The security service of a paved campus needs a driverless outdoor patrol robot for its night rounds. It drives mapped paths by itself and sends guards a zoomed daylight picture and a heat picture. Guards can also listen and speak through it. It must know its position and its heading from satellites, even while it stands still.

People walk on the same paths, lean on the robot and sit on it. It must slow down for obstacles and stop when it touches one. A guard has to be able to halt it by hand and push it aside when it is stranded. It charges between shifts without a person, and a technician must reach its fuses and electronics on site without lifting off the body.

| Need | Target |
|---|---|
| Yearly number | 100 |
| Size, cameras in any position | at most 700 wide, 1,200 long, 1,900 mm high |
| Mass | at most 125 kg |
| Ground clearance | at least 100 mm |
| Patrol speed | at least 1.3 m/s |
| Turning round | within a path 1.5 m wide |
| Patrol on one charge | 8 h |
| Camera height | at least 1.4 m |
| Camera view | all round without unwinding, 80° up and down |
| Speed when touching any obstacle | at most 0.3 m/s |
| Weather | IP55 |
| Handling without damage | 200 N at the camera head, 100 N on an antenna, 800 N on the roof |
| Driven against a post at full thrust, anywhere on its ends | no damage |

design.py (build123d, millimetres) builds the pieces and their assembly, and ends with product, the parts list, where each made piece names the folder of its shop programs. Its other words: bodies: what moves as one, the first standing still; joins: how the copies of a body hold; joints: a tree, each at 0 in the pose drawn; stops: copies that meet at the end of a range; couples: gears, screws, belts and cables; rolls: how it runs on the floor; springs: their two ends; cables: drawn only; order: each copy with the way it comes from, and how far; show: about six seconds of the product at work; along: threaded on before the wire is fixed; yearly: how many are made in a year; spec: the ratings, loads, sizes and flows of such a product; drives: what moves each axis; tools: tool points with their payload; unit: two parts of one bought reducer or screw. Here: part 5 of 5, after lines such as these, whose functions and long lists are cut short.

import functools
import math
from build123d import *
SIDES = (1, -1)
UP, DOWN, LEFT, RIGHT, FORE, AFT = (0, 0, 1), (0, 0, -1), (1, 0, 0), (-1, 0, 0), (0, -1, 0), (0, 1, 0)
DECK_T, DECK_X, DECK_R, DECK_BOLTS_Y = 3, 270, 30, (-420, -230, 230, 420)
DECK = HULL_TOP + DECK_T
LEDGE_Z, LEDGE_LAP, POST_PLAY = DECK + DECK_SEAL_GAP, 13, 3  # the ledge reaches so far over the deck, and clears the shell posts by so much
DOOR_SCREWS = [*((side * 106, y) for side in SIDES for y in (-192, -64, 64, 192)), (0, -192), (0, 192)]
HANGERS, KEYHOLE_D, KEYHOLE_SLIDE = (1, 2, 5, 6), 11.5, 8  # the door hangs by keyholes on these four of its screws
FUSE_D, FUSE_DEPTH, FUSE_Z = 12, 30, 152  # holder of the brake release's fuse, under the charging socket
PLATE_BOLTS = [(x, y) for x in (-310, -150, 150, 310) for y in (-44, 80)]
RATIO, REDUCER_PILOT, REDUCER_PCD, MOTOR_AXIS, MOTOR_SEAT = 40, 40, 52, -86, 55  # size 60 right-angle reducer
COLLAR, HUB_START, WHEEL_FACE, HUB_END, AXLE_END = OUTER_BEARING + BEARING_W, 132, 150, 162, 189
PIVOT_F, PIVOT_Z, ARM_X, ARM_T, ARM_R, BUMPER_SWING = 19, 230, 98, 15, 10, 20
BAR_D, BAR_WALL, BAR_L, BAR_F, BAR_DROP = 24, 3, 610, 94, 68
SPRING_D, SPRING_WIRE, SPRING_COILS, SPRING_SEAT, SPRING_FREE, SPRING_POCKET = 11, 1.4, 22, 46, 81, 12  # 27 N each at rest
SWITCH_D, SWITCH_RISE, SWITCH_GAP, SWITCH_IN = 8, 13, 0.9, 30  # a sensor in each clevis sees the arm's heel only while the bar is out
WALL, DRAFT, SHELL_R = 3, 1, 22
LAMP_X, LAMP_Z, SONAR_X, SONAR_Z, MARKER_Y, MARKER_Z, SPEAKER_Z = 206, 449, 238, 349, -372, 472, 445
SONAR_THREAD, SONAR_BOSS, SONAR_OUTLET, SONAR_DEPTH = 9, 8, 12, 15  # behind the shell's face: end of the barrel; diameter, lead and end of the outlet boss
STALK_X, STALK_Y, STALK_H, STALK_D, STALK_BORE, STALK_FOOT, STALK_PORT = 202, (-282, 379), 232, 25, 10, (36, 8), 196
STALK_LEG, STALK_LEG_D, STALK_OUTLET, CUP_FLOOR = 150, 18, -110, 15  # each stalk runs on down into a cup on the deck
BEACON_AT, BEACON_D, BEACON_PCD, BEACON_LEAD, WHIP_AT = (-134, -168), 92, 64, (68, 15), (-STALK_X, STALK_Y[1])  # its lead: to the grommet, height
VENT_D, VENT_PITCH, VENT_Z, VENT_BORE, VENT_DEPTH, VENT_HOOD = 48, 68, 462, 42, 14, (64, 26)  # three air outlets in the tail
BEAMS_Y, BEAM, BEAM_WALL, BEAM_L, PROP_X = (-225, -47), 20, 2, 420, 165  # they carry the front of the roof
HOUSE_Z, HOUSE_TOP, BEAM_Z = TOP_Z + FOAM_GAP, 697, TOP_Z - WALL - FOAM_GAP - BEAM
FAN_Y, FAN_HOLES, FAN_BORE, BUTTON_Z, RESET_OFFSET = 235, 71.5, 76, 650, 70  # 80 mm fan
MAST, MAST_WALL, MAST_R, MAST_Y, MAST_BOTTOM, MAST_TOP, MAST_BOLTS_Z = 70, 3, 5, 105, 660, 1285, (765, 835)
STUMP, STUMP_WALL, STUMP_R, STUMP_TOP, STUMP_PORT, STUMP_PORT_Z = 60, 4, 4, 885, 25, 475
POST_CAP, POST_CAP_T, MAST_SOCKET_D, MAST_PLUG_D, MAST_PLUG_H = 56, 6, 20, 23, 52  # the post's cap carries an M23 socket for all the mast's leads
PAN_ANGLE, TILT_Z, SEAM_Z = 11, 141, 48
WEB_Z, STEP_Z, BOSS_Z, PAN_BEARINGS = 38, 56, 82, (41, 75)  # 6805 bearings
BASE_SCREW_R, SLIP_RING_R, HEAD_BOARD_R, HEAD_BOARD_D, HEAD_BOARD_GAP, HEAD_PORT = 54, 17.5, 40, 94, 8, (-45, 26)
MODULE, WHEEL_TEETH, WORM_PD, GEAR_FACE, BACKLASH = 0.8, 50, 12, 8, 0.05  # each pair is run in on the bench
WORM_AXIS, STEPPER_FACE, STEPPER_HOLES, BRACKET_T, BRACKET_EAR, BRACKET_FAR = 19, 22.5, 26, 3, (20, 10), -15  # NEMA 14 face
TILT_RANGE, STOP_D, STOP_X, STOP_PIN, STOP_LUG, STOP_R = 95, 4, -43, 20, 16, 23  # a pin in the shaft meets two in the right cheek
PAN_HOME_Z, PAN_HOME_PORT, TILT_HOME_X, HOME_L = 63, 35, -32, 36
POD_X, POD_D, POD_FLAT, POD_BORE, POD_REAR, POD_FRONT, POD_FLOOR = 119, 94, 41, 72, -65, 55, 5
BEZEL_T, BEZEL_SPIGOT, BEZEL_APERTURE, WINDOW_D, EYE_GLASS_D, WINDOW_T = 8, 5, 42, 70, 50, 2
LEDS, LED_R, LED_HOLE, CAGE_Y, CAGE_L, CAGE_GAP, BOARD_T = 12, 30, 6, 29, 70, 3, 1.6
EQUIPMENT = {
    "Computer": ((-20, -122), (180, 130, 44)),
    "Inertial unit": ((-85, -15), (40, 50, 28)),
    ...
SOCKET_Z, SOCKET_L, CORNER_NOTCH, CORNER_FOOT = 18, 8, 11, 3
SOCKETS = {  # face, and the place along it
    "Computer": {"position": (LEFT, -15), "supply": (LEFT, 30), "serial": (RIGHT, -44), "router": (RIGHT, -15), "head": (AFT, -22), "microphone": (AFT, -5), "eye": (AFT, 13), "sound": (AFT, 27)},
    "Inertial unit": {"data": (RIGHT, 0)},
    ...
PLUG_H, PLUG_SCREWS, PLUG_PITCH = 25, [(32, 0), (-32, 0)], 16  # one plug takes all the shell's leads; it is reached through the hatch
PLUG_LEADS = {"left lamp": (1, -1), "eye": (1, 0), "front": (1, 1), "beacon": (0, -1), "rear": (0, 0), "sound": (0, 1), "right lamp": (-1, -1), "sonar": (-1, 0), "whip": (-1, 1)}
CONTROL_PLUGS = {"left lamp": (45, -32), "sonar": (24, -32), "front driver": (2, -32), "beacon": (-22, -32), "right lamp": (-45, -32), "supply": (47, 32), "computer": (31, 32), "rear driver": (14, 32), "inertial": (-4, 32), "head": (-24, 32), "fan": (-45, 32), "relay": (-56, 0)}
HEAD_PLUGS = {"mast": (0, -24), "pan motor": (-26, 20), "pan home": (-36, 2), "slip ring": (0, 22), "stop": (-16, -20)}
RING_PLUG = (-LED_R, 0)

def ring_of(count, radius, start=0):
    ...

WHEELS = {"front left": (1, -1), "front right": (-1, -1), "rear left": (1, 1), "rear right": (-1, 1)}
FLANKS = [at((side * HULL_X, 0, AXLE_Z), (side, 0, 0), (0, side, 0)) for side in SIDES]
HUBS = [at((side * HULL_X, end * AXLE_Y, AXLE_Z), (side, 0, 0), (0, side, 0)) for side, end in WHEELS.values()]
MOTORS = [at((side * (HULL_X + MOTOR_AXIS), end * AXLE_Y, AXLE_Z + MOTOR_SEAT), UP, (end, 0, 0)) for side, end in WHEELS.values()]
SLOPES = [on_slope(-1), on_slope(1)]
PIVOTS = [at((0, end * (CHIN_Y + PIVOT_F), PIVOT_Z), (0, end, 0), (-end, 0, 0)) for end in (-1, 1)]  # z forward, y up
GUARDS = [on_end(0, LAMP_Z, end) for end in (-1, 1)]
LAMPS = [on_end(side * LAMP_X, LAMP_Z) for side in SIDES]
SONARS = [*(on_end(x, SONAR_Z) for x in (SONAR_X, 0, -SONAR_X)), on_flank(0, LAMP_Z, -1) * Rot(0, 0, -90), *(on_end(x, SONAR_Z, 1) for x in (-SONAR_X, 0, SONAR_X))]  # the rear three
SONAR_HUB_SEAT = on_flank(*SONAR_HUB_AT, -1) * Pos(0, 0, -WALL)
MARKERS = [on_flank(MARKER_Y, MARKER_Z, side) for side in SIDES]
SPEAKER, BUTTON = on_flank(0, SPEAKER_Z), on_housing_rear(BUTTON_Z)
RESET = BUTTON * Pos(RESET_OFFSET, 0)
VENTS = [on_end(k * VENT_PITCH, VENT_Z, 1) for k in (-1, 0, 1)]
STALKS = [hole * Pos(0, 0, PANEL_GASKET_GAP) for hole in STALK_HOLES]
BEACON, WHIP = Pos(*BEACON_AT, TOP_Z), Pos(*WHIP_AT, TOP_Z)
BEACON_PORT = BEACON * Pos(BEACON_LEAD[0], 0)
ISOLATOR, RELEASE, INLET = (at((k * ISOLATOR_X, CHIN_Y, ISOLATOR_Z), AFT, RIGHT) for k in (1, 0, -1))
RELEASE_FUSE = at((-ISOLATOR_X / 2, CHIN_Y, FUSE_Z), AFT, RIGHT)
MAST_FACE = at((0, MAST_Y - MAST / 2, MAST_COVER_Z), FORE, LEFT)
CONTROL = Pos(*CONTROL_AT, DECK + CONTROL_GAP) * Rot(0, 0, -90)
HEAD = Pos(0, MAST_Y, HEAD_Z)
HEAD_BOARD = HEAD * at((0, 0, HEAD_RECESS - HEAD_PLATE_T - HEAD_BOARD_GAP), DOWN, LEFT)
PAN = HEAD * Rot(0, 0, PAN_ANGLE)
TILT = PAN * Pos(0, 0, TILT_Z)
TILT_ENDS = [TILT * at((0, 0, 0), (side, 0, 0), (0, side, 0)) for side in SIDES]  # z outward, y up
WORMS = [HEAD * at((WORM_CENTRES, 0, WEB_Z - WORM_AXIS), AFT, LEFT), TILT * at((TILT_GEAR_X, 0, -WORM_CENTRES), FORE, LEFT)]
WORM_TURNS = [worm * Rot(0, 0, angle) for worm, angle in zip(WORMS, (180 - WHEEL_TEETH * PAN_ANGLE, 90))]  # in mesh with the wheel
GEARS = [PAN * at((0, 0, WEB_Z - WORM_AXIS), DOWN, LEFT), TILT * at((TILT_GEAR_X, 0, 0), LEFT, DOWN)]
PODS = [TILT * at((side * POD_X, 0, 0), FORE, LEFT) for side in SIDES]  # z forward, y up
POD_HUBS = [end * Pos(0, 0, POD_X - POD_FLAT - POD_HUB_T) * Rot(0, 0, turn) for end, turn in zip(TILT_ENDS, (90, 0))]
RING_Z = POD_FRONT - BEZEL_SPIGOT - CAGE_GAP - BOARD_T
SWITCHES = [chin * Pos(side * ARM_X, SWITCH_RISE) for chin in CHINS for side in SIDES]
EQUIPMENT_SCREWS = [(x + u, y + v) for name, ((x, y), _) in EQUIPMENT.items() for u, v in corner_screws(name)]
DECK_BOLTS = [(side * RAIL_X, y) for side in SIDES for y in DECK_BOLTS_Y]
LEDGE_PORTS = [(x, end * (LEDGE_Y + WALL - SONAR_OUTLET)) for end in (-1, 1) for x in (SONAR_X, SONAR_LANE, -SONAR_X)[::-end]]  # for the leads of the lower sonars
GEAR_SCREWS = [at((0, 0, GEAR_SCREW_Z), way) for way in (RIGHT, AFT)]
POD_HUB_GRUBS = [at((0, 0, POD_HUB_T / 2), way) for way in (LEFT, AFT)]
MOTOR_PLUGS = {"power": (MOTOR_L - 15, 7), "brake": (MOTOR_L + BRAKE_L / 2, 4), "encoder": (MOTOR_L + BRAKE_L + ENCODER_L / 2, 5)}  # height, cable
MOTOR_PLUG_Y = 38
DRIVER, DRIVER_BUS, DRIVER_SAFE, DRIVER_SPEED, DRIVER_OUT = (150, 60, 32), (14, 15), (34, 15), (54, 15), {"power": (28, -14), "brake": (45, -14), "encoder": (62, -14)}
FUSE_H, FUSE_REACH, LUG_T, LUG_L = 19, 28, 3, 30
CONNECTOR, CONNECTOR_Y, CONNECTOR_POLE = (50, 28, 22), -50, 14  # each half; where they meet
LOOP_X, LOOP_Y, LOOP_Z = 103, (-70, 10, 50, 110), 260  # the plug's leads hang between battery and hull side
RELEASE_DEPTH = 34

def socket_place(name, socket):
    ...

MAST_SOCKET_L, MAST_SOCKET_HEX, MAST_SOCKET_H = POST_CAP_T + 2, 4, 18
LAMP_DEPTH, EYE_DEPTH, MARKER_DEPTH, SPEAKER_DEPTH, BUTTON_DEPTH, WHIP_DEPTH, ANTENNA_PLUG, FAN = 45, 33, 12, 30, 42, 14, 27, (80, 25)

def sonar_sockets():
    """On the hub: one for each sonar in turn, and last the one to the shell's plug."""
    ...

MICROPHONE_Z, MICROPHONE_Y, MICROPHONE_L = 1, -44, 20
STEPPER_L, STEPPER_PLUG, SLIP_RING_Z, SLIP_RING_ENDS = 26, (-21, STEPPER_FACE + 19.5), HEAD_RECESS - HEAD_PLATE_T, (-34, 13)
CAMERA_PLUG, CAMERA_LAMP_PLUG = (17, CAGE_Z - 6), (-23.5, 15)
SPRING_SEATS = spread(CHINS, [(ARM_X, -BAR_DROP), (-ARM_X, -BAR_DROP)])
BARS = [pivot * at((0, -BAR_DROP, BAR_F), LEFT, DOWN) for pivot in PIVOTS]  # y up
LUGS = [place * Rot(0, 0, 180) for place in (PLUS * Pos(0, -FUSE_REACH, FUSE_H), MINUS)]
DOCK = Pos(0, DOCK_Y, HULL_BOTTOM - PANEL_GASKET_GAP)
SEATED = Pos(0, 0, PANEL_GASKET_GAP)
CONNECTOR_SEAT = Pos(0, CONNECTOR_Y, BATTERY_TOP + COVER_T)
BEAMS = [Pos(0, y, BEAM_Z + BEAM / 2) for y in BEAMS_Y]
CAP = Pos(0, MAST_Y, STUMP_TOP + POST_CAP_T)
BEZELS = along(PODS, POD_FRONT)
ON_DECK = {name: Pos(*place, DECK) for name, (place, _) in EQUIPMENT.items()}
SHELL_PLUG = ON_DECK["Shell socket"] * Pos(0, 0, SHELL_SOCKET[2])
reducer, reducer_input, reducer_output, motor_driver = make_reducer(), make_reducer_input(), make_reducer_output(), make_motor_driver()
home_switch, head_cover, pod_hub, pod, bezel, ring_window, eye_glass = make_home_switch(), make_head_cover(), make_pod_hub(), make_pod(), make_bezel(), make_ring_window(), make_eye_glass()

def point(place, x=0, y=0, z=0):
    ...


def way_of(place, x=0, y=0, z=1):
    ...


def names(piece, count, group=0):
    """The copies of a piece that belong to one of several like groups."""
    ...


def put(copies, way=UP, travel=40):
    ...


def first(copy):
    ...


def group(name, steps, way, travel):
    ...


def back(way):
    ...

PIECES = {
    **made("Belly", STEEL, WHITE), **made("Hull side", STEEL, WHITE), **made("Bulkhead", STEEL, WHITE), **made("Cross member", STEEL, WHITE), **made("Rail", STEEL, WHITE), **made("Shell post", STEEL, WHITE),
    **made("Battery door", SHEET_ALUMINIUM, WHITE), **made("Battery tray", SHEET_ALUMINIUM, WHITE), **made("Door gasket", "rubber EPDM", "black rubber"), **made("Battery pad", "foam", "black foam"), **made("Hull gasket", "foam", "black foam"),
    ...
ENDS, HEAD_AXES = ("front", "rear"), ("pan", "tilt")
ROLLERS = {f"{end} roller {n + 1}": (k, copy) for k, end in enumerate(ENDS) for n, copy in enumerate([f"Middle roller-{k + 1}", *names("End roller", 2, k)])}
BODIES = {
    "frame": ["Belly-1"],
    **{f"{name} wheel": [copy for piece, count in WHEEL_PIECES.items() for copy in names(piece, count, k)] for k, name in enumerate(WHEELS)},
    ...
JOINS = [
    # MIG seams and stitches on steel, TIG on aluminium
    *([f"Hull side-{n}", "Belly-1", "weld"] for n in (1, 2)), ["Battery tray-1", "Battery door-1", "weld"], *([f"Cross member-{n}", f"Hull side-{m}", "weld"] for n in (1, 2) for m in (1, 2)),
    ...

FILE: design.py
JOINTS = [
    *({"name": f"{name} wheel", "type": "hinge", "on": "frame", "moves": f"{name} wheel", "at": point(hub, z=WHEEL_FACE), "axis": LEFT} for name, hub in zip(WHEELS, HUBS)),
    *({"name": f"{name} rotor", "type": "hinge", "on": "frame", "moves": f"{name} rotor", "at": point(motor), "axis": UP} for name, motor in zip(WHEELS, MOTORS)),
    *({"name": f"{name} bumper", "type": "hinge", "on": "frame", "moves": f"{name} bumper", "at": point(pivot), "axis": way_of(pivot, 1, 0, 0), "range": [0, BUMPER_SWING]} for name, pivot in zip(ENDS, PIVOTS)),
    *({"name": name, "type": "hinge", "on": f"{ENDS[k]} bumper", "moves": name, "at": point(BARS[k]), "axis": LEFT} for name, (k, _) in ROLLERS.items()),
    {"name": "pan", "type": "hinge", "on": "frame", "moves": "pan", "at": point(HEAD, z=SEAM_Z), "axis": UP},
    {"name": "tilt", "type": "hinge", "on": "pan", "moves": "tilt", "at": point(TILT), "axis": way_of(TILT, -1, 0, 0), "range": [-TILT_RANGE, TILT_RANGE]},
    *({"name": f"{name} worm", "type": "hinge", "on": on, "moves": f"{name} worm", "at": point(worm), "axis": way_of(worm)} for name, on, worm in zip(HEAD_AXES, ("frame", "pan"), WORMS)),
]


# Order of assembly


def hull_wall(k):
    out = way_of(FLANKS[k])
    return group(f"hull wall {k + 1}", [first(f"Hull side-{k + 1}"), put(names("Plate nut", len(PLATE_BOLTS), k), back(out))], out, 40)


def under_rails(nut, count):
    return [{"put": names(nut, count, k), "path": [[0, 0, -30], [side * 160, 0, 0]]} for k, side in enumerate(SIDES)]


def drive_side(k):
    out, wheels = way_of(FLANKS[k]), (k, k + 2)
    steps = [first(f"Drive plate-{k + 1}"), put(names("Plate O-ring", 2, k), back(out))]
    for w in wheels:
        steps += [put([f"{piece}-{w + 1}" for piece in ("Reducer", "Reducer output", "Reducer input")], back(out), 50), put(names("Reducer screw", 4, w), out)]
    return [*group(f"drive side {k + 1}", steps, out, 130), put(names("Plate screw", 8, k), out)]


def wheel_drive(k):
    n, out = k + 1, way_of(HUBS[k])
    bearing = lambda m: [f"Axle bearing outer ring-{2 * k + m}", f"Axle bearing inner ring-{2 * k + m}"]
    shaft = [first(f"Axle-{n}"), put(f"Hub key-{n}", way_of(HUBS[k], 1, 0, 0), 20)]
    unit = [first(f"Bearing housing-{n}"), put(bearing(2), out), put(f"Axle seal-{n}", out), *group(f"keyed axle {n}", shaft, out, 100), put(bearing(1), back(out), 80), put(f"Axle circlip-{n}", back(out), 60), put(f"Coupling disc-{n}", back(out), 60),
            put(f"Hub-{n}", out, 60), put(f"Axle washer-{n}", out), put(f"Axle nut-{n}", out)]
    return [put(f"Coupling-{n}", out), put(names("Clamp screw", 2, k), UP, 30), put(f"Housing O-ring-{n}", out, 60), *group(f"axle unit {n}", unit[:-3], out, 70), put(names("Housing washer", 4, k), out, 140), put(names("Housing screw", 4, k), out, 140), *unit[-3:]]


def motor(k):
    """Through the deck's opening, clear of the roof beams."""
    end = list(WHEELS.values())[k][1]
    return [{"put": [f"Motor {piece}-{k + 1}" for piece in ("stator", "rotor", "brake", "encoder")], "path": [[0, 0, 35], [0, end * 90, 0], [0, 0, 200]]}, put(names("Motor screw", 4, k), UP, 200)]


def wheel(k):
    out = way_of(HUBS[k])
    return [put([f"Rim-{k + 1}", f"Tyre-{k + 1}"], out, 100), put(names("Wheel bolt", 4, k), out, 60), put(f"Hub cap-{k + 1}", out)]


def bumper(k):
    n, out, across = k + 1, way_of(PIVOTS[k]), way_of(PIVOTS[k], 1, 0, 0)
    bar = [first(f"Bumper bar-{n}"), put(f"Middle roller-{n}", across, 420)]
    for m, way in ((2 * n - 1, across), (2 * n, back(across))):
        arm = [first(f"Bumper arm-{m}"), put(f"Pivot bush-{2 * m - 1}", back(across), 20), put(f"Pivot bush-{2 * m}", across, 20)]
        bar += [*group(f"bumper arm {m}", arm, way, 230), put(f"Bar pin-{m}"), put(f"End roller-{m}", way, 210), put(f"Bar plug-{m}", way)]
    return [put(names("Clevis", 2, k), out), put(names("Clevis screw", 4, k), back(out), 20), put(names("Spring peg", 2, k), out), put(names("Peg nut", 2, k), back(out), 20), put(names("Bumper spring", 2, k), out),
            *group(f"bumper {n}", bar, out, 60), put(f"Bumper rod-{n}", across, 250), put(names("Rod clip", 2, k), DOWN, 30), put(names("Bumper switch", 2, k), back(out)), put(names("Switch nut", 2, k), back(out))]


def motor_driver(k):
    inward = way_of(SLOPES[k])
    return [{"put": [f"Motor driver-{k + 1}"], "path": [[50 * v for v in inward], [0, 0, 200]]}, put(names("Driver screw", 4, k), back(inward), 20)]


def through_panel(seal, copies, nut, place, depth):
    return [put(seal, way_of(place), 10), put(copies, way_of(place), depth + 10), put(nut, back(way_of(place)), depth + 10)]


def guard(k):
    n, out, across = 2 * k + 1, way_of(GUARDS[k]), way_of(GUARDS[k], 1, 0, 0)
    steps = [first(f"Guard bow-{n}"), put(f"Guard upright-{n}", back(across), 150), put(f"Guard upright-{n + 1}", back(across), 20), put(f"Guard bow-{n + 1}", back(across), 150)]
    return [put(names("Guard sleeve", 4, k), out, 10), *group(f"guard {k + 1}", steps, out, 40), put(names("Guard bolt", 4, k), out, 50)]


def worm_unit(k):
    n, out = k + 1, way_of(WORMS[k])
    motor = [{"put": [f"Stepper-{n}", f"Stepper rotor-{n}"]}, put(f"Worm-{n}", back(out)), put(f"Worm set screw-{n}", way_of(WORM_TURNS[k], -1, 0, 0), 20)]
    bearing = [put([f"Worm bearing outer ring-{n}", f"Worm bearing inner ring-{n}"], back(out), 20), put(f"Keeper plate-{n}", back(out), 20), put(names("Keeper screw", 2, k), back(out), 20)]
    return {"group": f"worm unit {n}", "steps": [first(f"Worm bracket-{n}"), *bearing, *group(f"motor and worm {n}", motor, out, 50), put(names("Stepper screw", 4, k), back(out), 50),
                                                 put(f"Worm end washer-{n}", back(out), 20), put(f"Worm end screw-{n}", back(out), 20)]}


def head_bearing(n):
    return [f"Head bearing outer ring-{n}", f"Head bearing inner ring-{n}"]


def clutch(k, travel):
    """It is stacked and set to its torque on the bench."""
    n, out = k + 1, way_of(GEARS[k])
    stack = [f"Friction washer-{2 * n - 1}", f"Worm wheel-{n}", f"Friction washer-{2 * n}", f"Clutch plate-{n}", f"Wave spring-{n}", f"Clutch nut-{n}"]
    return [*group(f"clutch {n}", [first(f"Clutch hub-{n}"), *(put(copy, back(out), 30) for copy in stack)], out, travel),
            *(put(copy, way_of(GEARS[k] * place), 12) for copy, place in zip(names("Gear set screw", 2, k), GEAR_SCREWS))]


def head_cover(k):
    n, out = k + 1, way_of(TILT_ENDS[k])
    return [*group(f"head cover {n}", [first(f"Head cover-{n}"), put(names("Seam insert", 2, k), back(out), 20), put(f"Tilt seal-{n}", out, 20)], out, 90), put(names("Head cover screw", 2, k), out)]


def pod(k):
    n, out, ahead = k + 1, way_of(TILT_ENDS[k]), way_of(PODS[k])
    eye, glass, shield = (("Zoom camera-1", "Camera glass-1", "Left shield-1"), ("Thermal camera-1", "Germanium window-1", "Right shield-1"))[k]
    core = [first(f"Bezel-{n}"), put(f"Ring window-{n}", ahead), put(glass, ahead), put(f"Bezel O-ring-{n}", back(ahead)), put(names("Board spacer", 2, k), back(ahead)), put(f"Infrared board-{n}", back(ahead)), put(names("Cage post", 2, k), back(ahead)),
            *group(f"camera {n}", [first(eye), put(f"Camera plate-{n}", back(ahead)), put(names("Camera screw", 2, k), back(ahead))], back(ahead), 100), put(names("Cage screw", 2, k), back(ahead))]
    steps = [first(f"Pod-{n}"), put(f"Desiccant-{n}", ahead, 130), put(f"Pod O-ring-{n}", back(out)), put(f"Pod hub-{n}", back(out)), put(names("Pod hub screw", 4, k), back(out))]
    return [*group(f"pod {n}", steps, out, 40), *(put(copy, way_of(POD_HUBS[k] * grub), 70) for copy, grub in zip(names("Pod set screw", 2, k), POD_HUB_GRUBS)),
            *group(f"pod core {n}", core, ahead, 110), put(names("Bezel screw", 4, k), ahead),  # the lead is drawn out of the open pod and plugged in first
            put(names("Shield spacer", 2, k), out), put(shield, UP, 110), put(names("Shield screw", 2, k), out)]


def each(steps_of, count):
    return [step for k in range(count) for step in steps_of(k)]


PAN_LEFT, PAN_RIGHT = (way_of(end) for end in TILT_ENDS)
CROSS_SHAFT = [
    first("Tilt shaft-1"), put("Home magnet-2", DOWN, 20), put("Stop pin-1"), *clutch(1, 90),
    *group("cheek 1", [first("Cheek-1"), put(head_bearing(3), PAN_LEFT, 20)], PAN_LEFT, 50), put("Head circlip-2", PAN_LEFT),
    *group("cheek 2", [first("Cheek-2"), put(names("Stop lug", 2), PAN_LEFT, 20), put(head_bearing(4), PAN_RIGHT, 20)], PAN_RIGHT, 50), put("Head circlip-3", PAN_RIGHT),
]
TURRET = [
    first("Pan spindle-1"), put("Rotor bush-1", DOWN), put("Home magnet-1", PAN_RIGHT, 20), put("Platform-1"), put(names("Spindle screw", 4)), put("Home switch-2"), put("Home switch nut-2"), worm_unit(1), put("@worm unit 2"), put(names("Bracket dowel", 2, 1)), put(names("Bracket screw", 2, 1)),
    *group("cross shaft", CROSS_SHAFT, UP, 60), put(names("Cheek screw", 4), DOWN),
]
HEAD_FLOOR = [
    first("Head plate-1"), put("Head grommet-1"), put("Base O-ring-1"), put("Collar O-ring-2", DOWN), put(["Slip ring-1", "Slip ring rotor-1"], DOWN), put(names("Slip ring screw", 3), DOWN), put(names("Head board post", 3), DOWN), put("Head board-1", DOWN), put(names("Head board screw", 3), DOWN),
]
HEAD_STEPS = [
    first("Pan base-1"), put("Pan seal-1"), put(head_bearing(1), DOWN, 60), put(head_bearing(2)), put("Base bush-1"), put("Home switch-1", RIGHT), put("Home switch nut-1", RIGHT), *group("turret", TURRET, UP, 100), put("Head circlip-1", DOWN, 60), *clutch(0, 50),
    worm_unit(0), {"put": ["@worm unit 1"], "path": [[2.2, 0, 0], [3, -1.5, 0], [0, 0, -60]]}, put(names("Bracket dowel", 2), DOWN, 50), put(names("Bracket screw", 2), DOWN, 50),
    *group("head floor", HEAD_FLOOR, DOWN, 40), put(names("Base screw", 3), DOWN, 70),
    *each(head_cover, 2), put(names("Seam screw", 2), PAN_LEFT, 70), put(names("Seam screw", 2, 1), PAN_RIGHT, 70), *each(pod, 2),
]
BATTERY_STEPS = [
    first("Battery door-1"), put("Battery tray-1"), put("Door gasket-1"), put("Battery-1"), put("Main fuse-1"), put(names("Cable lug", 2)), put(names("Terminal bolt", 3)),
    put("Terminal cover-1", UP, 50), {"put": ["Battery strap-1"], "in_place": "tied"}, put(["Battery socket-1", "Battery plug-1"]),
]
DECK_STEPS = [
    first("Deck-1"), put(names("Control standoff", 4) + names("Equipment nut", len(EQUIPMENT_SCREWS)), DOWN, 20), put(names("Port grommet", 2)), put("Deck seal-1"), put("Hull gasket-1", DOWN),
    put(names("Stalk cup", 2)), put(names("Cup screw", 2), DOWN), put(names("Pillar", 4)), put(names("Pillar screw", 4), DOWN), put(names("Roof prop", 4)), put(names("Prop screw", 4), DOWN),
]
EQUIPMENT_STEPS = [
    put([f"{name}-1" for name in EQUIPMENT if name != "Router"]), put(["Router-1", *names("Router antenna", 3)]), put(names("Equipment screw", len(EQUIPMENT_SCREWS)), UP, 60),
    put("Control board-1"), put(names("Control screw", 4)),
]
SHELL_STEPS = [
    first("Body shell-1"), put("Shell ledge-1", DOWN, 140), put(names("Post hood", 2), AFT), put(names("Post hood", 2, 1), FORE), put(names("Ledge grommet", len(LEDGE_PORTS)), UP, 15), put("Arch trim-1", LEFT), put("Arch trim-2", RIGHT),
    *each(lambda k: through_panel(f"Lamp gasket-{k + 1}", [f"Headlamp-{k + 1}", f"Headlamp lens-{k + 1}"], f"Lamp nut-{k + 1}", LAMPS[k], LAMP_DEPTH), 2),
    *through_panel("Panel gasket-3", "Front camera-1", "Panel nut-3", GUARDS[0], EYE_DEPTH), *through_panel("Loudspeaker gasket-1", "Loudspeaker-1", "Loudspeaker nut-1", SPEAKER, SPEAKER_DEPTH),
    *each(lambda k: through_panel(f"Sonar gasket-{k + 1}", f"Sonar-{k + 1}", f"Sonar nut-{k + 1}", SONARS[k], SONAR_DEPTH), len(SONARS)), put("Sonar hub-1", LEFT),
    *each(lambda k: through_panel(f"Marker gasket-{k + 1}", f"Marker lamp-{k + 1}", f"Marker nut-{k + 1}", MARKERS[k], MARKER_DEPTH), 2),
    put("Beacon gasket-1"), put(["Beacon base-1", "Beacon lens-1"]), put(names("Beacon screw", 3), DOWN), *through_panel("Whip gasket-1", ["Whip base-1", "Whip coil-1", "Whip-1"], "Whip nut-1", WHIP, WHIP_DEPTH),
    put(names("Stalk gasket", 2)), put(names("Stalk foot", 2)), put(names("Antenna stalk", 2), UP, STALK_LEG + 20), put(names("Stalk nut", 2), DOWN, STALK_LEG), put(names("Stalk bush", 2), FORE),
    put("Outlet bush-1", AFT, 20), put("Outlet bush-2", FORE, 20),
    *each(lambda k: through_panel(f"Filter gasket-{k + 1}", [f"Air filter-{k + 1}", f"Filter mat-{k + 1}"], f"Filter nut-{k + 1}", VENTS[k], VENT_DEPTH)[:2], 3),
    {"put": names("Filter nut", 3), "path": [[-40 * v for v in way_of(VENTS[0])], [0, 0, -220]]}, put("Cable grommet-2"), put("Housing gasket-1", UP, 120),
]
HOUSING_STEPS = [
    first("Upper housing-1"), *through_panel("Panel gasket-4", "Stop button-1", "Panel nut-4", BUTTON, BUTTON_DEPTH), *through_panel("Panel gasket-5", "Reset button-1", "Panel nut-5", RESET, BUTTON_DEPTH),
    *group("cowl", [first("Fan cowl-1"), put("Cowl mat-1", DOWN)], UP, 40), put("Fan-1", DOWN, 120), put(names("Fan screw", 4)), put("Mast seal-1"),
]
MAST_STEPS = [first("Mast-1"), put("Mast plate-1"), put("Cable grommet-1", FORE), *group("microphone cover", [first("Mast cover-1"), put("Microphone-1", AFT)], FORE, 40), put(names("Cover screw", 2), FORE)]

ORDER = [
    first("Belly-1"), put(names("Door nut", len(DOOR_SCREWS))), put(names("Bulkhead", 2), UP, 320), *hull_wall(0), put(names("Cross member", 2), UP, 100), *hull_wall(1), put("Rail-1", LEFT), put("Rail-2", RIGHT),
    put(names("Shell post", 2), FORE), put(names("Shell post", 2, 1), AFT), put(names("Battery pad", 2), DOWN, 240),
    *each(bumper, 2), put("Dock gasket-1", DOWN), put(["Dock block-1", "Dock contacts-1"], DOWN), put(names("Dock screw", 4), UP, 320),
    put("Panel gasket-1", FORE), {"put": ["Isolator-1"], "path": [[0, -45, 0], [0, 0, 300]]}, put("Panel nut-1", AFT), put("Panel gasket-2", AFT), put("Charging socket-1", AFT), put("Panel nut-2", FORE),
    put(names("Drain gasket", 2), DOWN), put(names("Drain plug", 2), DOWN), put(names("Drain nut", 2), UP, 320), *through_panel("Panel gasket-6", "Brake release-1", "Panel nut-6", RELEASE, RELEASE_DEPTH),
    *through_panel("Fuse gasket-1", "Release fuse-1", "Fuse nut-1", RELEASE_FUSE, FUSE_DEPTH), *each(drive_side, 2), *each(wheel_drive, 4),
    *group("deck", DECK_STEPS, UP, 100), put(names("Deck bolt", len(DECK_BOLTS)), UP, 60), *under_rails("Deck nut", len(DECK_BOLTS_Y)),
    *group("pedestal", [first("Mast foot-1"), put("Mast post-1"), put(names("Crush tube", 2), FORE, 70), put("Post cap-1"), put("Mast socket-1"), put("Post grommet-1", FORE)], UP, 280), put(names("Foot bolt", 4), UP, 70), *under_rails("Foot nut", 2), *each(wheel, 4),
    # equipment, drivers and motors go in, and come out again, with the deck in place
    *EQUIPMENT_STEPS, put(names("Roof beam", 2)), put(names("Prop screw", 4, 1)), put(names("Beam pad", 2)), *each(motor_driver, 2), *each(motor, 4),
    *group("shell", SHELL_STEPS, UP, 600), {"put": ["Shell plug-1"], "path": [[0, 0, 30], [0, 30, 0], [0, 0, 115]]}, put(names("Plug screw", 2), UP, 110), *each(guard, 2),
    *group("upper housing", HOUSING_STEPS, UP, 600), put(names("Lid post", 4)), *group("lid", [first("Lid-1"), put("Mast seal-2")], UP, 200), put(names("Shell washer", 4)), put(names("Lid screw", 4)), put(names("Satellite antenna", 2)),
    put("Mast plug-1"), *group("mast", MAST_STEPS, UP, 300), put(names("Mast bolt", 2), FORE), put(names("Mast bolt", 2, 1), AFT),
    put("Collar O-ring-1"), put("Collar-1"), put(names("Tie spacer", 4)), *group("head", HEAD_STEPS, UP, 60), put(names("Tie bolt", 4), DOWN, 70), *({"put": names("Tie nut", 2, k), "path": [[0, 0, 12], [side * 130, 0, 0]]} for k, side in enumerate(SIDES)),
    # last, with the robot on ramps or jacked under its drive plates: the door is slid onto four loose screws and hangs there
    put([f"Door screw-{k + 1}" for k in HANGERS], DOWN), {"group": "battery", "steps": BATTERY_STEPS}, {"put": ["@battery"], "path": [[0, -KEYHOLE_SLIDE, 0], [0, 0, -260]]},
    put([f"Door screw-{k + 1}" for k in range(len(DOOR_SCREWS)) if k not in HANGERS], DOWN),
]


# Harness


def route(body, d, points, place=Location()):
    """Points and directions along straight runs, joined by bends of more than three diameters' radius."""
    points = [Vector(point(place, *p)) for p in points]
    ways = [(b - a).normalized() for a, b in zip(points, points[1:])]
    backs = [0, *(3.6 * d * math.tan(math.radians(u.get_angle(v)) / 2) for u, v in zip(ways, ways[1:])), 0]
    through = []
    for a, b, way, lead, tail in zip(points, points[1:], ways, backs, backs[1:]):
        room = (b - a).length
        spots = [lead, room - tail] if room > lead + tail + 1 else [room * lead / (lead + tail)]
        through += [[body, [round(v, 2) for v in a + way * spot], [round(v, 4) for v in way]] for spot in spots]
    return through


def cable(d, *points, finish="black rubber", body="frame", place=Location()):
    return {"d": d, "finish": finish, "through": route(body, d, points, place)}


def plug(name, socket, lead=0):
    """The mouth of a socket on the deck and, with lead, the end of the straight run out of it."""
    place = ON_DECK[name] * socket_place(name, socket)
    return [point(place, z=SOCKET_L + run) for run in ((0, lead) if lead else (0,))]


def into(name, socket, lead=0):
    return plug(name, socket, lead)[::-1]


def header(name, z):
    """From the control board up to that height."""
    start = point(CONTROL, *CONTROL_PLUGS[name], BOARD_T)
    return [start, [*start[:2], z]]


def down_to(name, socket, z):
    """From that height into a socket on the deck."""
    upright = SOCKETS[name][socket][0] == UP
    end = into(name, socket, 0 if upright else 15)
    return [[*end[0][:2], z], *end]


def shell_lead(name, z):
    """From that height under the roof into the shell's plug."""
    end = point(SHELL_PLUG, *(PLUG_PITCH * k for k in PLUG_LEADS[name]), PLUG_H)
    return [[*end[:2], z], end]


def to_shell_plug(name, x, z):
    """Along a flank, outside the roof beams, and across behind them."""
    top, end = shell_lead(name, z)
    return [(x, top[1], z), top, end]


def behind(place, depth, lead, x=0, y=0):
    return [point(place, x, y, -depth - run) for run in (lead, 0)]


def driver_bus(k, side, socket=DRIVER_BUS):
    """Into the supply (-1) or CAN (1) socket of a driver, with DRIVER_SAFE its release (-1) or direction (1) socket, or with DRIVER_SPEED its encoder outputs."""
    return [point(SLOPES[k], side * (2 * k - 1) * socket[0], socket[1], DRIVER[2] + SOCKET_L + run) for run in (49, 0)]


def down_port(k, side, z, socket=DRIVER_BUS):
    """From that height down through the deck's opening."""
    end = driver_bus(k, side, socket)
    return [[*end[0][:2], z], *end]


def motor_leads(k):
    side, end = list(WHEELS.values())[k]
    return [cable(d, *(point(SLOPES[k // 2], side * end * DRIVER_OUT[name][0], DRIVER_OUT[name][1], DRIVER[2] + SOCKET_L + run) for run in (0, 35)), *(point(MOTORS[k], 0, MOTOR_PLUG_Y + run, z) for run in (25, 0)),
                  finish="#d06a1c rubber" if name == "power" else "black rubber") for name, (z, d) in MOTOR_PLUGS.items()]


def sonar_lead(k):
    """Up the end wall through the shell's ledge, and along the right flank to the hub."""
    start, end = point(SONARS[k], z=-SONAR_OUTLET), point(SONAR_HUB_SEAT * sonar_sockets()[k], z=SOCKET_L)
    if k == 3:
        return [start, [*end[:2], start[2]], end]
    x, y = LEDGE_PORTS[k - k // 4]
    return [start, (*start[:2], SONAR_Z + 16), (x, y, LEDGE_Z - 20), (x, y, end[2]), (end[0], y, end[2]), end]


def stalk_lead(k, run):
    return [point(STALKS[k], 0, y, height) for y, height in ((-ANTENNA_PLUG, STALK_H), (-ANTENNA_PLUG, STALK_PORT), (0, STALK_PORT), (0, STALK_OUTLET), (run, STALK_OUTLET))]


def battery_pole(k, end):
    """A pole of the battery's socket (1) or plug (-1), and the straight run out of it."""
    return [point(CONNECTOR_SEAT, SIDES[k] * CONNECTOR_POLE, end * (CONNECTOR[1] + run), CONNECTOR[2] / 2) for run in (0, 12 if end > 0 else 30)]


def battery_lead(k):
    """From the plug in a loop beside the battery, so that it can be lowered out and unplugged."""
    end, out = battery_pole(k, -1)
    x, (down, up, top, lane) = SIDES[k] * LOOP_X, LOOP_Y
    return [end, out, (x, *out[1:]), (x, down, LOOP_Z), (x, up, LOOP_Z), (x, top, 382), (SIDES[k] * LANE, lane, 382)]


def up_the_mast(x, z, k):
    """Through the port of the mast post, past the mast bolts, and into the socket in its cap."""
    u, v = MAST_LEADS[k]
    lane, y = math.copysign(MAST_LANE, u), MAST_Y + 3 * v
    return [(x, 20, z), (x, y, z), (lane, y, 700), (lane, y, MAST_BOLTS_Z[1] + 5), *(point(CAP, u, v, -MAST_SOCKET_L - run) for run in (10, 0))]


def mast_coil(k):
    """From the mast's plug through nearly four turns, which let the mast be lifted off its post and unplugged."""
    turn = CAP * Rot(0, 0, 45 + 90 * k)
    spots = [(6, 0, 0), (6, 0, 8), (18, 45, 32), (COIL_R, 90, 45), *((COIL_R, 45 * n, 46 + COIL_PITCH * (n - 2) / 8) for n in range(3, 33)), (20, 45, 58 + 3.75 * COIL_PITCH)]
    return [point(turn * Rot(0, 0, angle), r, 0, MAST_PLUG_H + z) for r, angle, z in spots]


def head_header(name, drop):
    return [point(HEAD.inverse() * HEAD_BOARD, *HEAD_PLUGS[name], BOARD_T + z) for z in (0, drop)]


def camera_lead(k, start, x):
    """From the slip ring up the spindle, in a loop over the cross shaft, and along its bore into a pod, where one turn lets the camera come out to be unplugged."""
    side, d = SIDES[k], 3
    rising = route("pan", d, [(*start, SLIP_RING_ENDS[1]), (*start, 104), (x, 26, 122), (x, 26, TILT_Z + 14)], PAN)
    loop = [["pan", point(PAN, x, 13, TILT_Z + 28), way_of(PAN, 0, -1, 0)]]
    coil = [(-28, 0, 0), (-28, 44, 0), (-28, 44, -22), (26, 46, -22), (26, 48, 22), (-18, 50, 22), (-18, 52, 0), (CAMERA_PLUG[0], 52, 0), (CAMERA_PLUG[0], -CAMERA_PLUG[1], 0)]
    inside = [(x, 0, 15), (x, 0, 0), *((side * (POD_X + u), y, z) for u, y, z in coil)]
    return {"d": d, "finish": "#2f62b5 rubber", "through": rising + loop + route("tilt", d, inside, TILT)}


RED, BLUE, YELLOW = "#a82320 rubber", "#2f62b5 rubber", "#e0b818 rubber"
LOW, LANE, SIDE_LANE, MAST_LANE, MAST_LEADS, COIL_R, COIL_PITCH = DECK + SOCKET_Z, 90, -247, 17.5, [*ring_of(4, 6, 45), (0, 0)], 25, 22

# Supply rails and what hangs on them
# 25.6 V, 80 A: battery - main fuse - battery plug - isolator - fuse block, 16 mm2; the charging socket and, through their diode, the dock contacts feed it by 25 A.
# 25.6 V, 60 A: fuse block - contactor - two dual drivers, 2 x 6 mm2 each. Each driver gives two motors 10 A (21 A peak), their brakes 0.3 A, and reads their encoders.
# 25.6 V, 2 A: fuse block - safety relay. The stop button drops the contactor, so that the brakes close, and opens the head's motor supply, until the reset button is pressed.
#   Either sensor of a bumper, or a broken lead, stops the wheels through the drivers' safe direction inputs and bars travel toward that bumper only: the robot can back off.
#   The relay reads the four encoders and the sonar hub's two fields of 1.2 m. While the field ahead is broken, or the hub is silent, it allows 0.2 m/s after a ramp of 2 m/s2,
#   and above that it drops the contactor. From 1.5 m/s, 0.2 s of delay take 0.30 m, the ramp 0.55 and a brake stop at its end 0.07: 0.92 m in all.
# 25.6 V, 1.2 A: charging socket - release fuse, 2 A - brake release key - both drivers. It lifts the brakes for pushing, from the battery or a pack on the socket; its break contact drops the contactor.
# 12 V, 10 A: converter - computer, router and control board. The board switches headlamps, markers, beacon and fan, feeds the sonar hub (RS-485), the inertial unit
#   and the head (12 V 3 A, RS-485), reads the relay's state and commands the drivers (CAN). Camera, microphone, receiver and loudspeaker hang on the computer.
#   Both RS-485 plugs have a surge suppressor, and the relay's state has a plug of its own series, which fits no 12 V outlet.
#   The fan blows into the bay, so that any leak runs outward.
# Head: the head board drives both steppers (1 A, asleep at rest) and reads both home switches; tilt motor, tilt switch, camera supply and Ethernet pass the slip ring. Each camera switches its infrared ring.
#   Each camera has two pairs of the mast's network cable and a port of its own: the zoom camera on the computer, the thermal camera on the router.
#   Both home switches sit on the shafts, beyond the clutches, and are sought again on each round; tilt seeks from a stop.
#   The leads of fan and buttons have slack for the raised housing; coaxial leads get their plugs after threading.
# Cores that run together are drawn as one cable, without their plugs and ties
CABLES = [
    *(cable(8, point(LUGS[k], 0, LUG_L, 4), point(LUGS[k], 0, LUG_L + 12, 4), *battery_pole(k, 1)[::-1], finish=finish) for k, finish in enumerate((RED, "black rubber"))),
    cable(8, *battery_lead(0), (LANE, 300, 382), *behind(ISOLATOR, 48, 50, -12), finish=RED),
    cable(8, *behind(ISOLATOR, 48, 32, 12)[::-1], (16, 330, 300), *into("Fuse block", "plus", 136), finish=RED),
    cable(8, *battery_lead(1), (-LANE, 298, 382), *into("Fuse block", "minus", 142)),
    cable(6, *behind(INLET, 28, 36, 0, 3)[::-1], (-16, 346, 270), *into("Fuse block", "charge", 168)),
    cable(5, point(DOCK, z=12), point(DOCK, z=44), *behind(INLET, 28, 30, 0, -6)),
    cable(4, *behind(INLET, 28, 16, -7)[::-1], *behind(RELEASE_FUSE, FUSE_DEPTH, 15, 3), finish=RED),
    cable(3, *behind(RELEASE_FUSE, FUSE_DEPTH, 16, -3)[::-1], *behind(RELEASE, RELEASE_DEPTH, 12, 6), finish=RED),
    cable(9, *plug("Fuse block", "drives"), *plug("Contactor", "in"), finish=RED),
    cable(8, *plug("Contactor", "front", 102), (-75, 240, 400), (-LANE, 170, 400), (-LANE, -270, 400), *driver_bus(0, -1), finish=RED),
    cable(8, *plug("Contactor", "rear", 40), *down_port(1, -1, LOW), finish=RED),
    *each(motor_leads, 4),
    cable(4, *plug("Fuse block", "relay", 17), *plug("Safety relay", "supply"), finish=RED),
    cable(4, *plug("Safety relay", "coil"), *plug("Contactor", "coil"), finish=YELLOW),
    cable(4, *behind(BUTTON, BUTTON_DEPTH, 30)[::-1], (0, 303, 540), (45, 230, 545), (0, 160, 545), *down_to("Safety relay", "button", 530), finish=YELLOW),
    cable(4, *behind(RESET, BUTTON_DEPTH, 30)[::-1], (-70, 303, 555), (30, 245, 560), (0, 175, 560), *down_to("Safety relay", "reset", 540), finish=YELLOW),
    *(cable(3, *behind(SWITCHES[k + 1], SWITCH_IN, 14)[::-1], *(point(SWITCHES[n], 0, -28, -SWITCH_IN - 14) for n in (k + 1, k)), *behind(SWITCHES[k], SWITCH_IN, 14, 0, -2), finish=YELLOW) for k in (0, 2)),
    cable(4, *behind(SWITCHES[0], SWITCH_IN, 24, 0, 2)[::-1], (98, -360, 340), (0, -335, 390), (0, -335, 484), (SIDE_LANE, -250, 484), (SIDE_LANE, 115, 484), *down_to("Safety relay", "front bumper", 484), finish=YELLOW),
    cable(4, *behind(SWITCHES[2], SWITCH_IN, 24, 0, 2)[::-1], (-98, 360, 345), (-70, 385, 395), (-70, 385, 474), *down_to("Safety relay", "rear bumper", 474), finish=YELLOW),
    cable(4, *down_port(0, 1, 478, DRIVER_SAFE)[::-1], (SIDE_LANE, -270, 478), (SIDE_LANE, 115, 478), *down_to("Safety relay", "front driver", 478), finish=YELLOW),
    cable(4, *down_port(0, -1, 472, DRIVER_SPEED)[::-1], (SIDE_LANE, -290, 472), (SIDE_LANE, 160, 472), *down_to("Safety relay", "front speed", 472), finish=YELLOW),
    cable(4, *down_port(1, 1, 488, DRIVER_SAFE)[::-1], (-60, 335, 488), *down_to("Safety relay", "rear driver", 488), finish=YELLOW),
    cable(4, *down_port(1, 1, 495, DRIVER_SPEED)[::-1], (-130, 325, 495), *down_to("Safety relay", "rear speed", 495), finish=YELLOW),
    cable(4, *behind(RELEASE, RELEASE_DEPTH, 16, 0, 6)[::-1], (0, 358, 260), (0, 358, 380), (0, 385, 405), (0, 385, 481), (-125, 350, 481), *down_to("Safety relay", "release", 481), finish=YELLOW),
    cable(4, *behind(RELEASE, RELEASE_DEPTH, 62)[::-1], (-5, 318, 335), (-34, 342, 345), *driver_bus(1, -1, DRIVER_SAFE), finish=RED),
    cable(4, *behind(RELEASE, RELEASE_DEPTH, 90, 0, -6)[::-1], (0, 290, 398), (LANE, 290, 398), (LANE, -270, 398), (-20, -300, 375), (-40, -335, 345), *driver_bus(0, -1, DRIVER_SAFE), finish=RED),
    cable(4, *header("relay", 474), (-196, 20, 474), *down_to("Safety relay", "state", 474), finish=YELLOW),
    cable(4, *down_to("Shell socket", "fields", 498)[::-1], (-150, 43, 498), *down_to("Safety relay", "fields", 498), finish=YELLOW),
    cable(6, *plug("Fuse block", "converter"), *plug("Converter", "in"), finish=RED),
    cable(5, *plug("Converter", "computer", 20), (185, 0, 470), (185, -92, 470), *into("Computer", "supply", 40), finish=RED),
    cable(5, *plug("Converter", "board", 20), (195, 0, 490), (195, -182, 490), *header("supply", 490)[::-1], finish=RED),
    cable(4, *plug("Converter", "router", 332), *into("Router", "supply", 18), finish=RED),
    cable(5, *header("front driver", 465), (-190, -250, 465), *down_port(0, 1, 465)),
    cable(5, *header("rear driver", 504), (-125, -100, 504), (-125, 305, 504), *down_port(1, 1, 504)),
    cable(4, *header("computer", 468), *into("Computer", "serial", 15)),
    cable(4, *header("inertial", 484), (-140, -110, 484), (-140, -15, 470), *into("Inertial unit", "data", 16)),
    cable(4, *plug("Computer", "position"), *plug("Satellite receiver", "data")),
    cable(5, *plug("Computer", "router", 30), (-148, -20, LOW), *into("Router", "data", 27), finish=BLUE),
    cable(3, *header("fan", 511), (-62, -40, 511), (-62, 260, 511), (34, 260, 520), (-34, FAN_Y - 30, 600), (-34, FAN_Y - 30, HOUSE_TOP - WALL - FAN[1])),
    # from the deck to the shell's socket
    *(cable(4, *header(name, z), (-150, y, z), *down_to("Shell socket", name, z)) for name, y, z in (("right lamp", -68, 517), ("beacon", -78, 521), ("sonar", -100, 525), ("left lamp", -120, 529))),
    *(cable(d, *plug(unit, name), (plug(unit, name)[0][0], *plug("Shell socket", name)[0][1:]), *plug("Shell socket", name))
      for d, unit, leads in ((4, "Computer", ("sound", "eye")), (2.5, "Satellite receiver", ("front", "rear"))) for name in leads),
    cable(2.5, *plug("Router", "whip", 20), *into("Shell socket", "whip", 20)),
    # from the shell's plug to its fittings
    *(cable(4, *behind(lamp, LAMP_DEPTH, 25)[::-1], (side * 238, -370, 545), *to_shell_plug(name, side * 238, 545)) for side, name, lamp in zip(SIDES, ("left lamp", "right lamp"), LAMPS)),
    *(cable(3, *behind(lamp, LAMP_DEPTH, 25, side * 9)[::-1], *behind(marker, MARKER_DEPTH, 25)) for side, lamp, marker in zip(SIDES, LAMPS, MARKERS)),
    cable(4, *behind(GUARDS[0], EYE_DEPTH, 25)[::-1], (0, -415, 530), (228, -330, 538), *to_shell_plug("eye", 228, 538)),
    cable(4, *behind(SPEAKER, SPEAKER_DEPTH, 36)[::-1], (215, 22, 548), *shell_lead("sound", 548)),
    cable(4, *(point(SONAR_HUB_SEAT * sonar_sockets()[-1], z=SOCKET_L + run) for run in (0, 24)), *to_shell_plug("sonar", -225, 538)),
    *(cable(3, *sonar_lead(k)) for k in range(len(SONARS))),
    cable(4, point(BEACON * SEATED, BEACON_D / 2, 0, BEACON_LEAD[1]), *(point(BEACON_PORT * SEATED, z=z) for z in (BEACON_LEAD[1], -25)), (-225, BEACON_AT[1], 560), *to_shell_plug("beacon", -225, 553), finish=RED),
    cable(2.5, *stalk_lead(0, 28), (246, -220, 520), *to_shell_plug("front", 246, 520)),
    cable(2.5, *stalk_lead(1, -40), (225, 300, 556), *to_shell_plug("rear", 225, 556)),
    cable(2.5, *behind(WHIP, WHIP_DEPTH, 20)[::-1], (-238, 300, 552), *to_shell_plug("whip", -238, 552)),
    # up the post to its socket, and on from the mast's plug
    cable(4, *plug("Computer", "microphone", 12), (0, 0, 468), *up_the_mast(0, 468, 0)),
    cable(5, *plug("Computer", "head", 12), (-25, -10, 476), *up_the_mast(-5, 476, 1), finish=BLUE),
    cable(4, *down_to("Safety relay", "head", 492)[::-1], (-140, 150, 492), (-140, -10, 492), (0, -10, 486), *up_the_mast(0, 482, 2), finish=YELLOW),

    cable(5, *header("head", 497), (5, -30, 497), *up_the_mast(5, 476, 3)),
    cable(4, *plug("Router", "thermal", 15), (-110, 20, STUMP_PORT_Z), (-60, -32, STUMP_PORT_Z), (0, -32, STUMP_PORT_Z), *up_the_mast(0, STUMP_PORT_Z, 4), finish=BLUE),
    cable(4, *mast_coil(0), point(MAST_FACE, z=-55), point(MAST_FACE, z=15), point(MAST_FACE, 0, MICROPHONE_Y + MICROPHONE_L / 2, 15)),
    cable(5, *mast_coil(1), (-20, MAST_Y, 1160), (5, MAST_Y, 1222), *behind(HEAD, -SLIP_RING_ENDS[0], 40, 5), finish=BLUE),
    cable(4, *mast_coil(2), (-14, MAST_Y - 20, 1160), (-20, MAST_Y - 13, 1200), *(point(HEAD_BOARD, *HEAD_PLUGS["stop"], BOARD_T + z) for z in (55, 0)), finish=YELLOW),
    cable(5, *mast_coil(3), (20, MAST_Y, 1160), (10, MAST_Y + 20, 1222), *(point(HEAD_BOARD, *HEAD_PLUGS["mast"], BOARD_T + z) for z in (55, 0))),
    cable(3, *head_header("slip ring", 42), (-4, 0, -58), (-4, 0, SLIP_RING_ENDS[0]), place=HEAD),
    cable(2.6, *head_header("pan motor", 16), (HEAD_PORT[0] + 1, HEAD_PORT[1] + 1, -32), (HEAD_PORT[0] + 1, HEAD_PORT[1] + 1, WEB_Z - WORM_AXIS), *(point(HEAD.inverse() * WORMS[0], STEPPER_PLUG[0] - run, 0, STEPPER_PLUG[1]) for run in (20, 0)), place=HEAD),
    cable(2, *head_header("pan home", 12), (HEAD_PORT[0] - 1.5, HEAD_PORT[1] - 1.5, -28), (HEAD_PORT[0] - 1.5, HEAD_PORT[1] - 1.5, 8), (-PAN_HOME_PORT, 0, 26), (-PAN_HOME_PORT, 0, PAN_HOME_Z - 3), place=HEAD),
    cable(2.6, (-1, -3.5, SLIP_RING_ENDS[1]), (-1, -3.5, 112), *(point(PAN.inverse() * WORMS[1], STEPPER_PLUG[0] - run, 0, STEPPER_PLUG[1]) for run in (17, 0)), body="pan", place=PAN),
    cable(2, (-3.5, 0, SLIP_RING_ENDS[1]), (-3.5, 0, 106), (TILT_HOME_X + 3, 0, 106), body="pan", place=PAN),
    camera_lead(0, (3.3, 0), -2), camera_lead(1, (-0.5, 3.5), -10),
    *(cable(1.6, (CAMERA_LAMP_PLUG[0], 0, CAMERA_LAMP_PLUG[1]), (RING_PLUG[0], 0, CAMERA_LAMP_PLUG[1]), (*RING_PLUG, RING_Z), body="tilt", place=place, finish=RED) for place in PODS),
]

product = {
    "name": "Outdoor security patrol robot",
    "yearly": 100,
    "pieces": PIECES,
    "bodies": BODIES,
    "joins": JOINS,
    "joints": JOINTS,
    "stops": [
        *({"joint": f"{name} bumper", "at": angle, "between": [f"Bumper arm-{2 * k + 1}", f"Clevis-{2 * k + 1}"]} for k, name in enumerate(ENDS) for angle in (0, BUMPER_SWING)),
        *({"joint": "tilt", "at": angle, "between": ["Stop pin-1", lug]} for angle, lug in zip((-TILT_RANGE, TILT_RANGE), names("Stop lug", 2))),
    ],
    "springs": [{"copy": f"Bumper spring-{k + 1}", "from": ["frame", point(seat)], "to": [f"{ENDS[k // 2]} bumper", point(seat, z=PIVOT_F + SPRING_SEAT)]} for k, seat in enumerate(SPRING_SEATS)],
    "couples": [
        *({"follows": f"{name} rotor", "drive": f"{name} wheel", "ratio": side * RATIO, "between": [f"Reducer input-{k + 1}", f"Reducer output-{k + 1}"], "unit": True} for k, (name, (side, _)) in enumerate(WHEELS.items())),
        *({"follows": f"{name} worm", "drive": name, "ratio": ratio, "between": [f"Worm-{k + 1}", f"Worm wheel-{k + 1}"]} for k, (name, ratio) in enumerate(zip(HEAD_AXES, (-WHEEL_TEETH, -WHEEL_TEETH)))),
    ],
    "drives": [  # wheels: 0.64 N m x 40 x 0.9, the peak limited by the drivers; head: 0.1 N m running and 0.14 held, x 50 x 0.4
        *({"joint": f"{name} wheel", "by": [f"Motor stator-{k + 1}", f"Motor rotor-{k + 1}"], "rated": 23, "peak": 45, "speed": 450, "brake": True} for k, name in enumerate(WHEELS)),
        *({"joint": name, "by": [f"Stepper-{k + 1}", f"Stepper rotor-{k + 1}"], "rated": 2, "peak": 2.8, "speed": speed} for k, (name, speed) in enumerate(zip(HEAD_AXES, (60, 40)))),
    ],
    "tools": [{"on": "Zoom camera-1", "at": point(BEZELS[0], z=BEZEL_T), "payload_kg": 0}],  # its only load is its cameras, which are drawn
    "rolls": {"along": FORE, "wheels": [[f"{name} wheel", f"Tyre-{k + 1}"] for k, name in enumerate(WHEELS)]},
    "cables": CABLES,
    "order": ORDER,
    "show": [
        {"move": {"roll": 700}, "seconds": 1.8},
        {"move": {"pan": -75, "tilt": -30}, "seconds": 1.2},
        {"move": {"pan": 110, "tilt": 60}, "seconds": 1.8},
        {"light": True, "seconds": 0.4},
        {"move": {"roll": 0, "pan": 0, "tilt": 0}, "seconds": 1.8},
    ],
    "spec": {
        "size": [635, 1086, 1537], "grams": 100000, "volts": 25.6, "watts": 150, "run_hours": 8, "ip": 55,
        "loads": [  # the wheels' full thrust on a bumper's end; the push at the head that tips the robot; a hand on an antenna; a sitter on the roof
            {"on": "Bumper bar-1", "newtons": 950, "way": AFT, "at": point(BARS[0], z=BAR_L / 2 - 10)},
            {"on": "Head plate-1", "newtons": 200, "way": AFT, "at": point(HEAD)},
            {"on": "Antenna stalk-1", "newtons": 100, "way": RIGHT, "at": point(STALKS[0], z=STALK_H)},
            {"on": "Roof beam-1", "newtons": 800, "way": DOWN, "at": point(BEAMS[0], z=BEAM / 2)},
        ],
    },
}
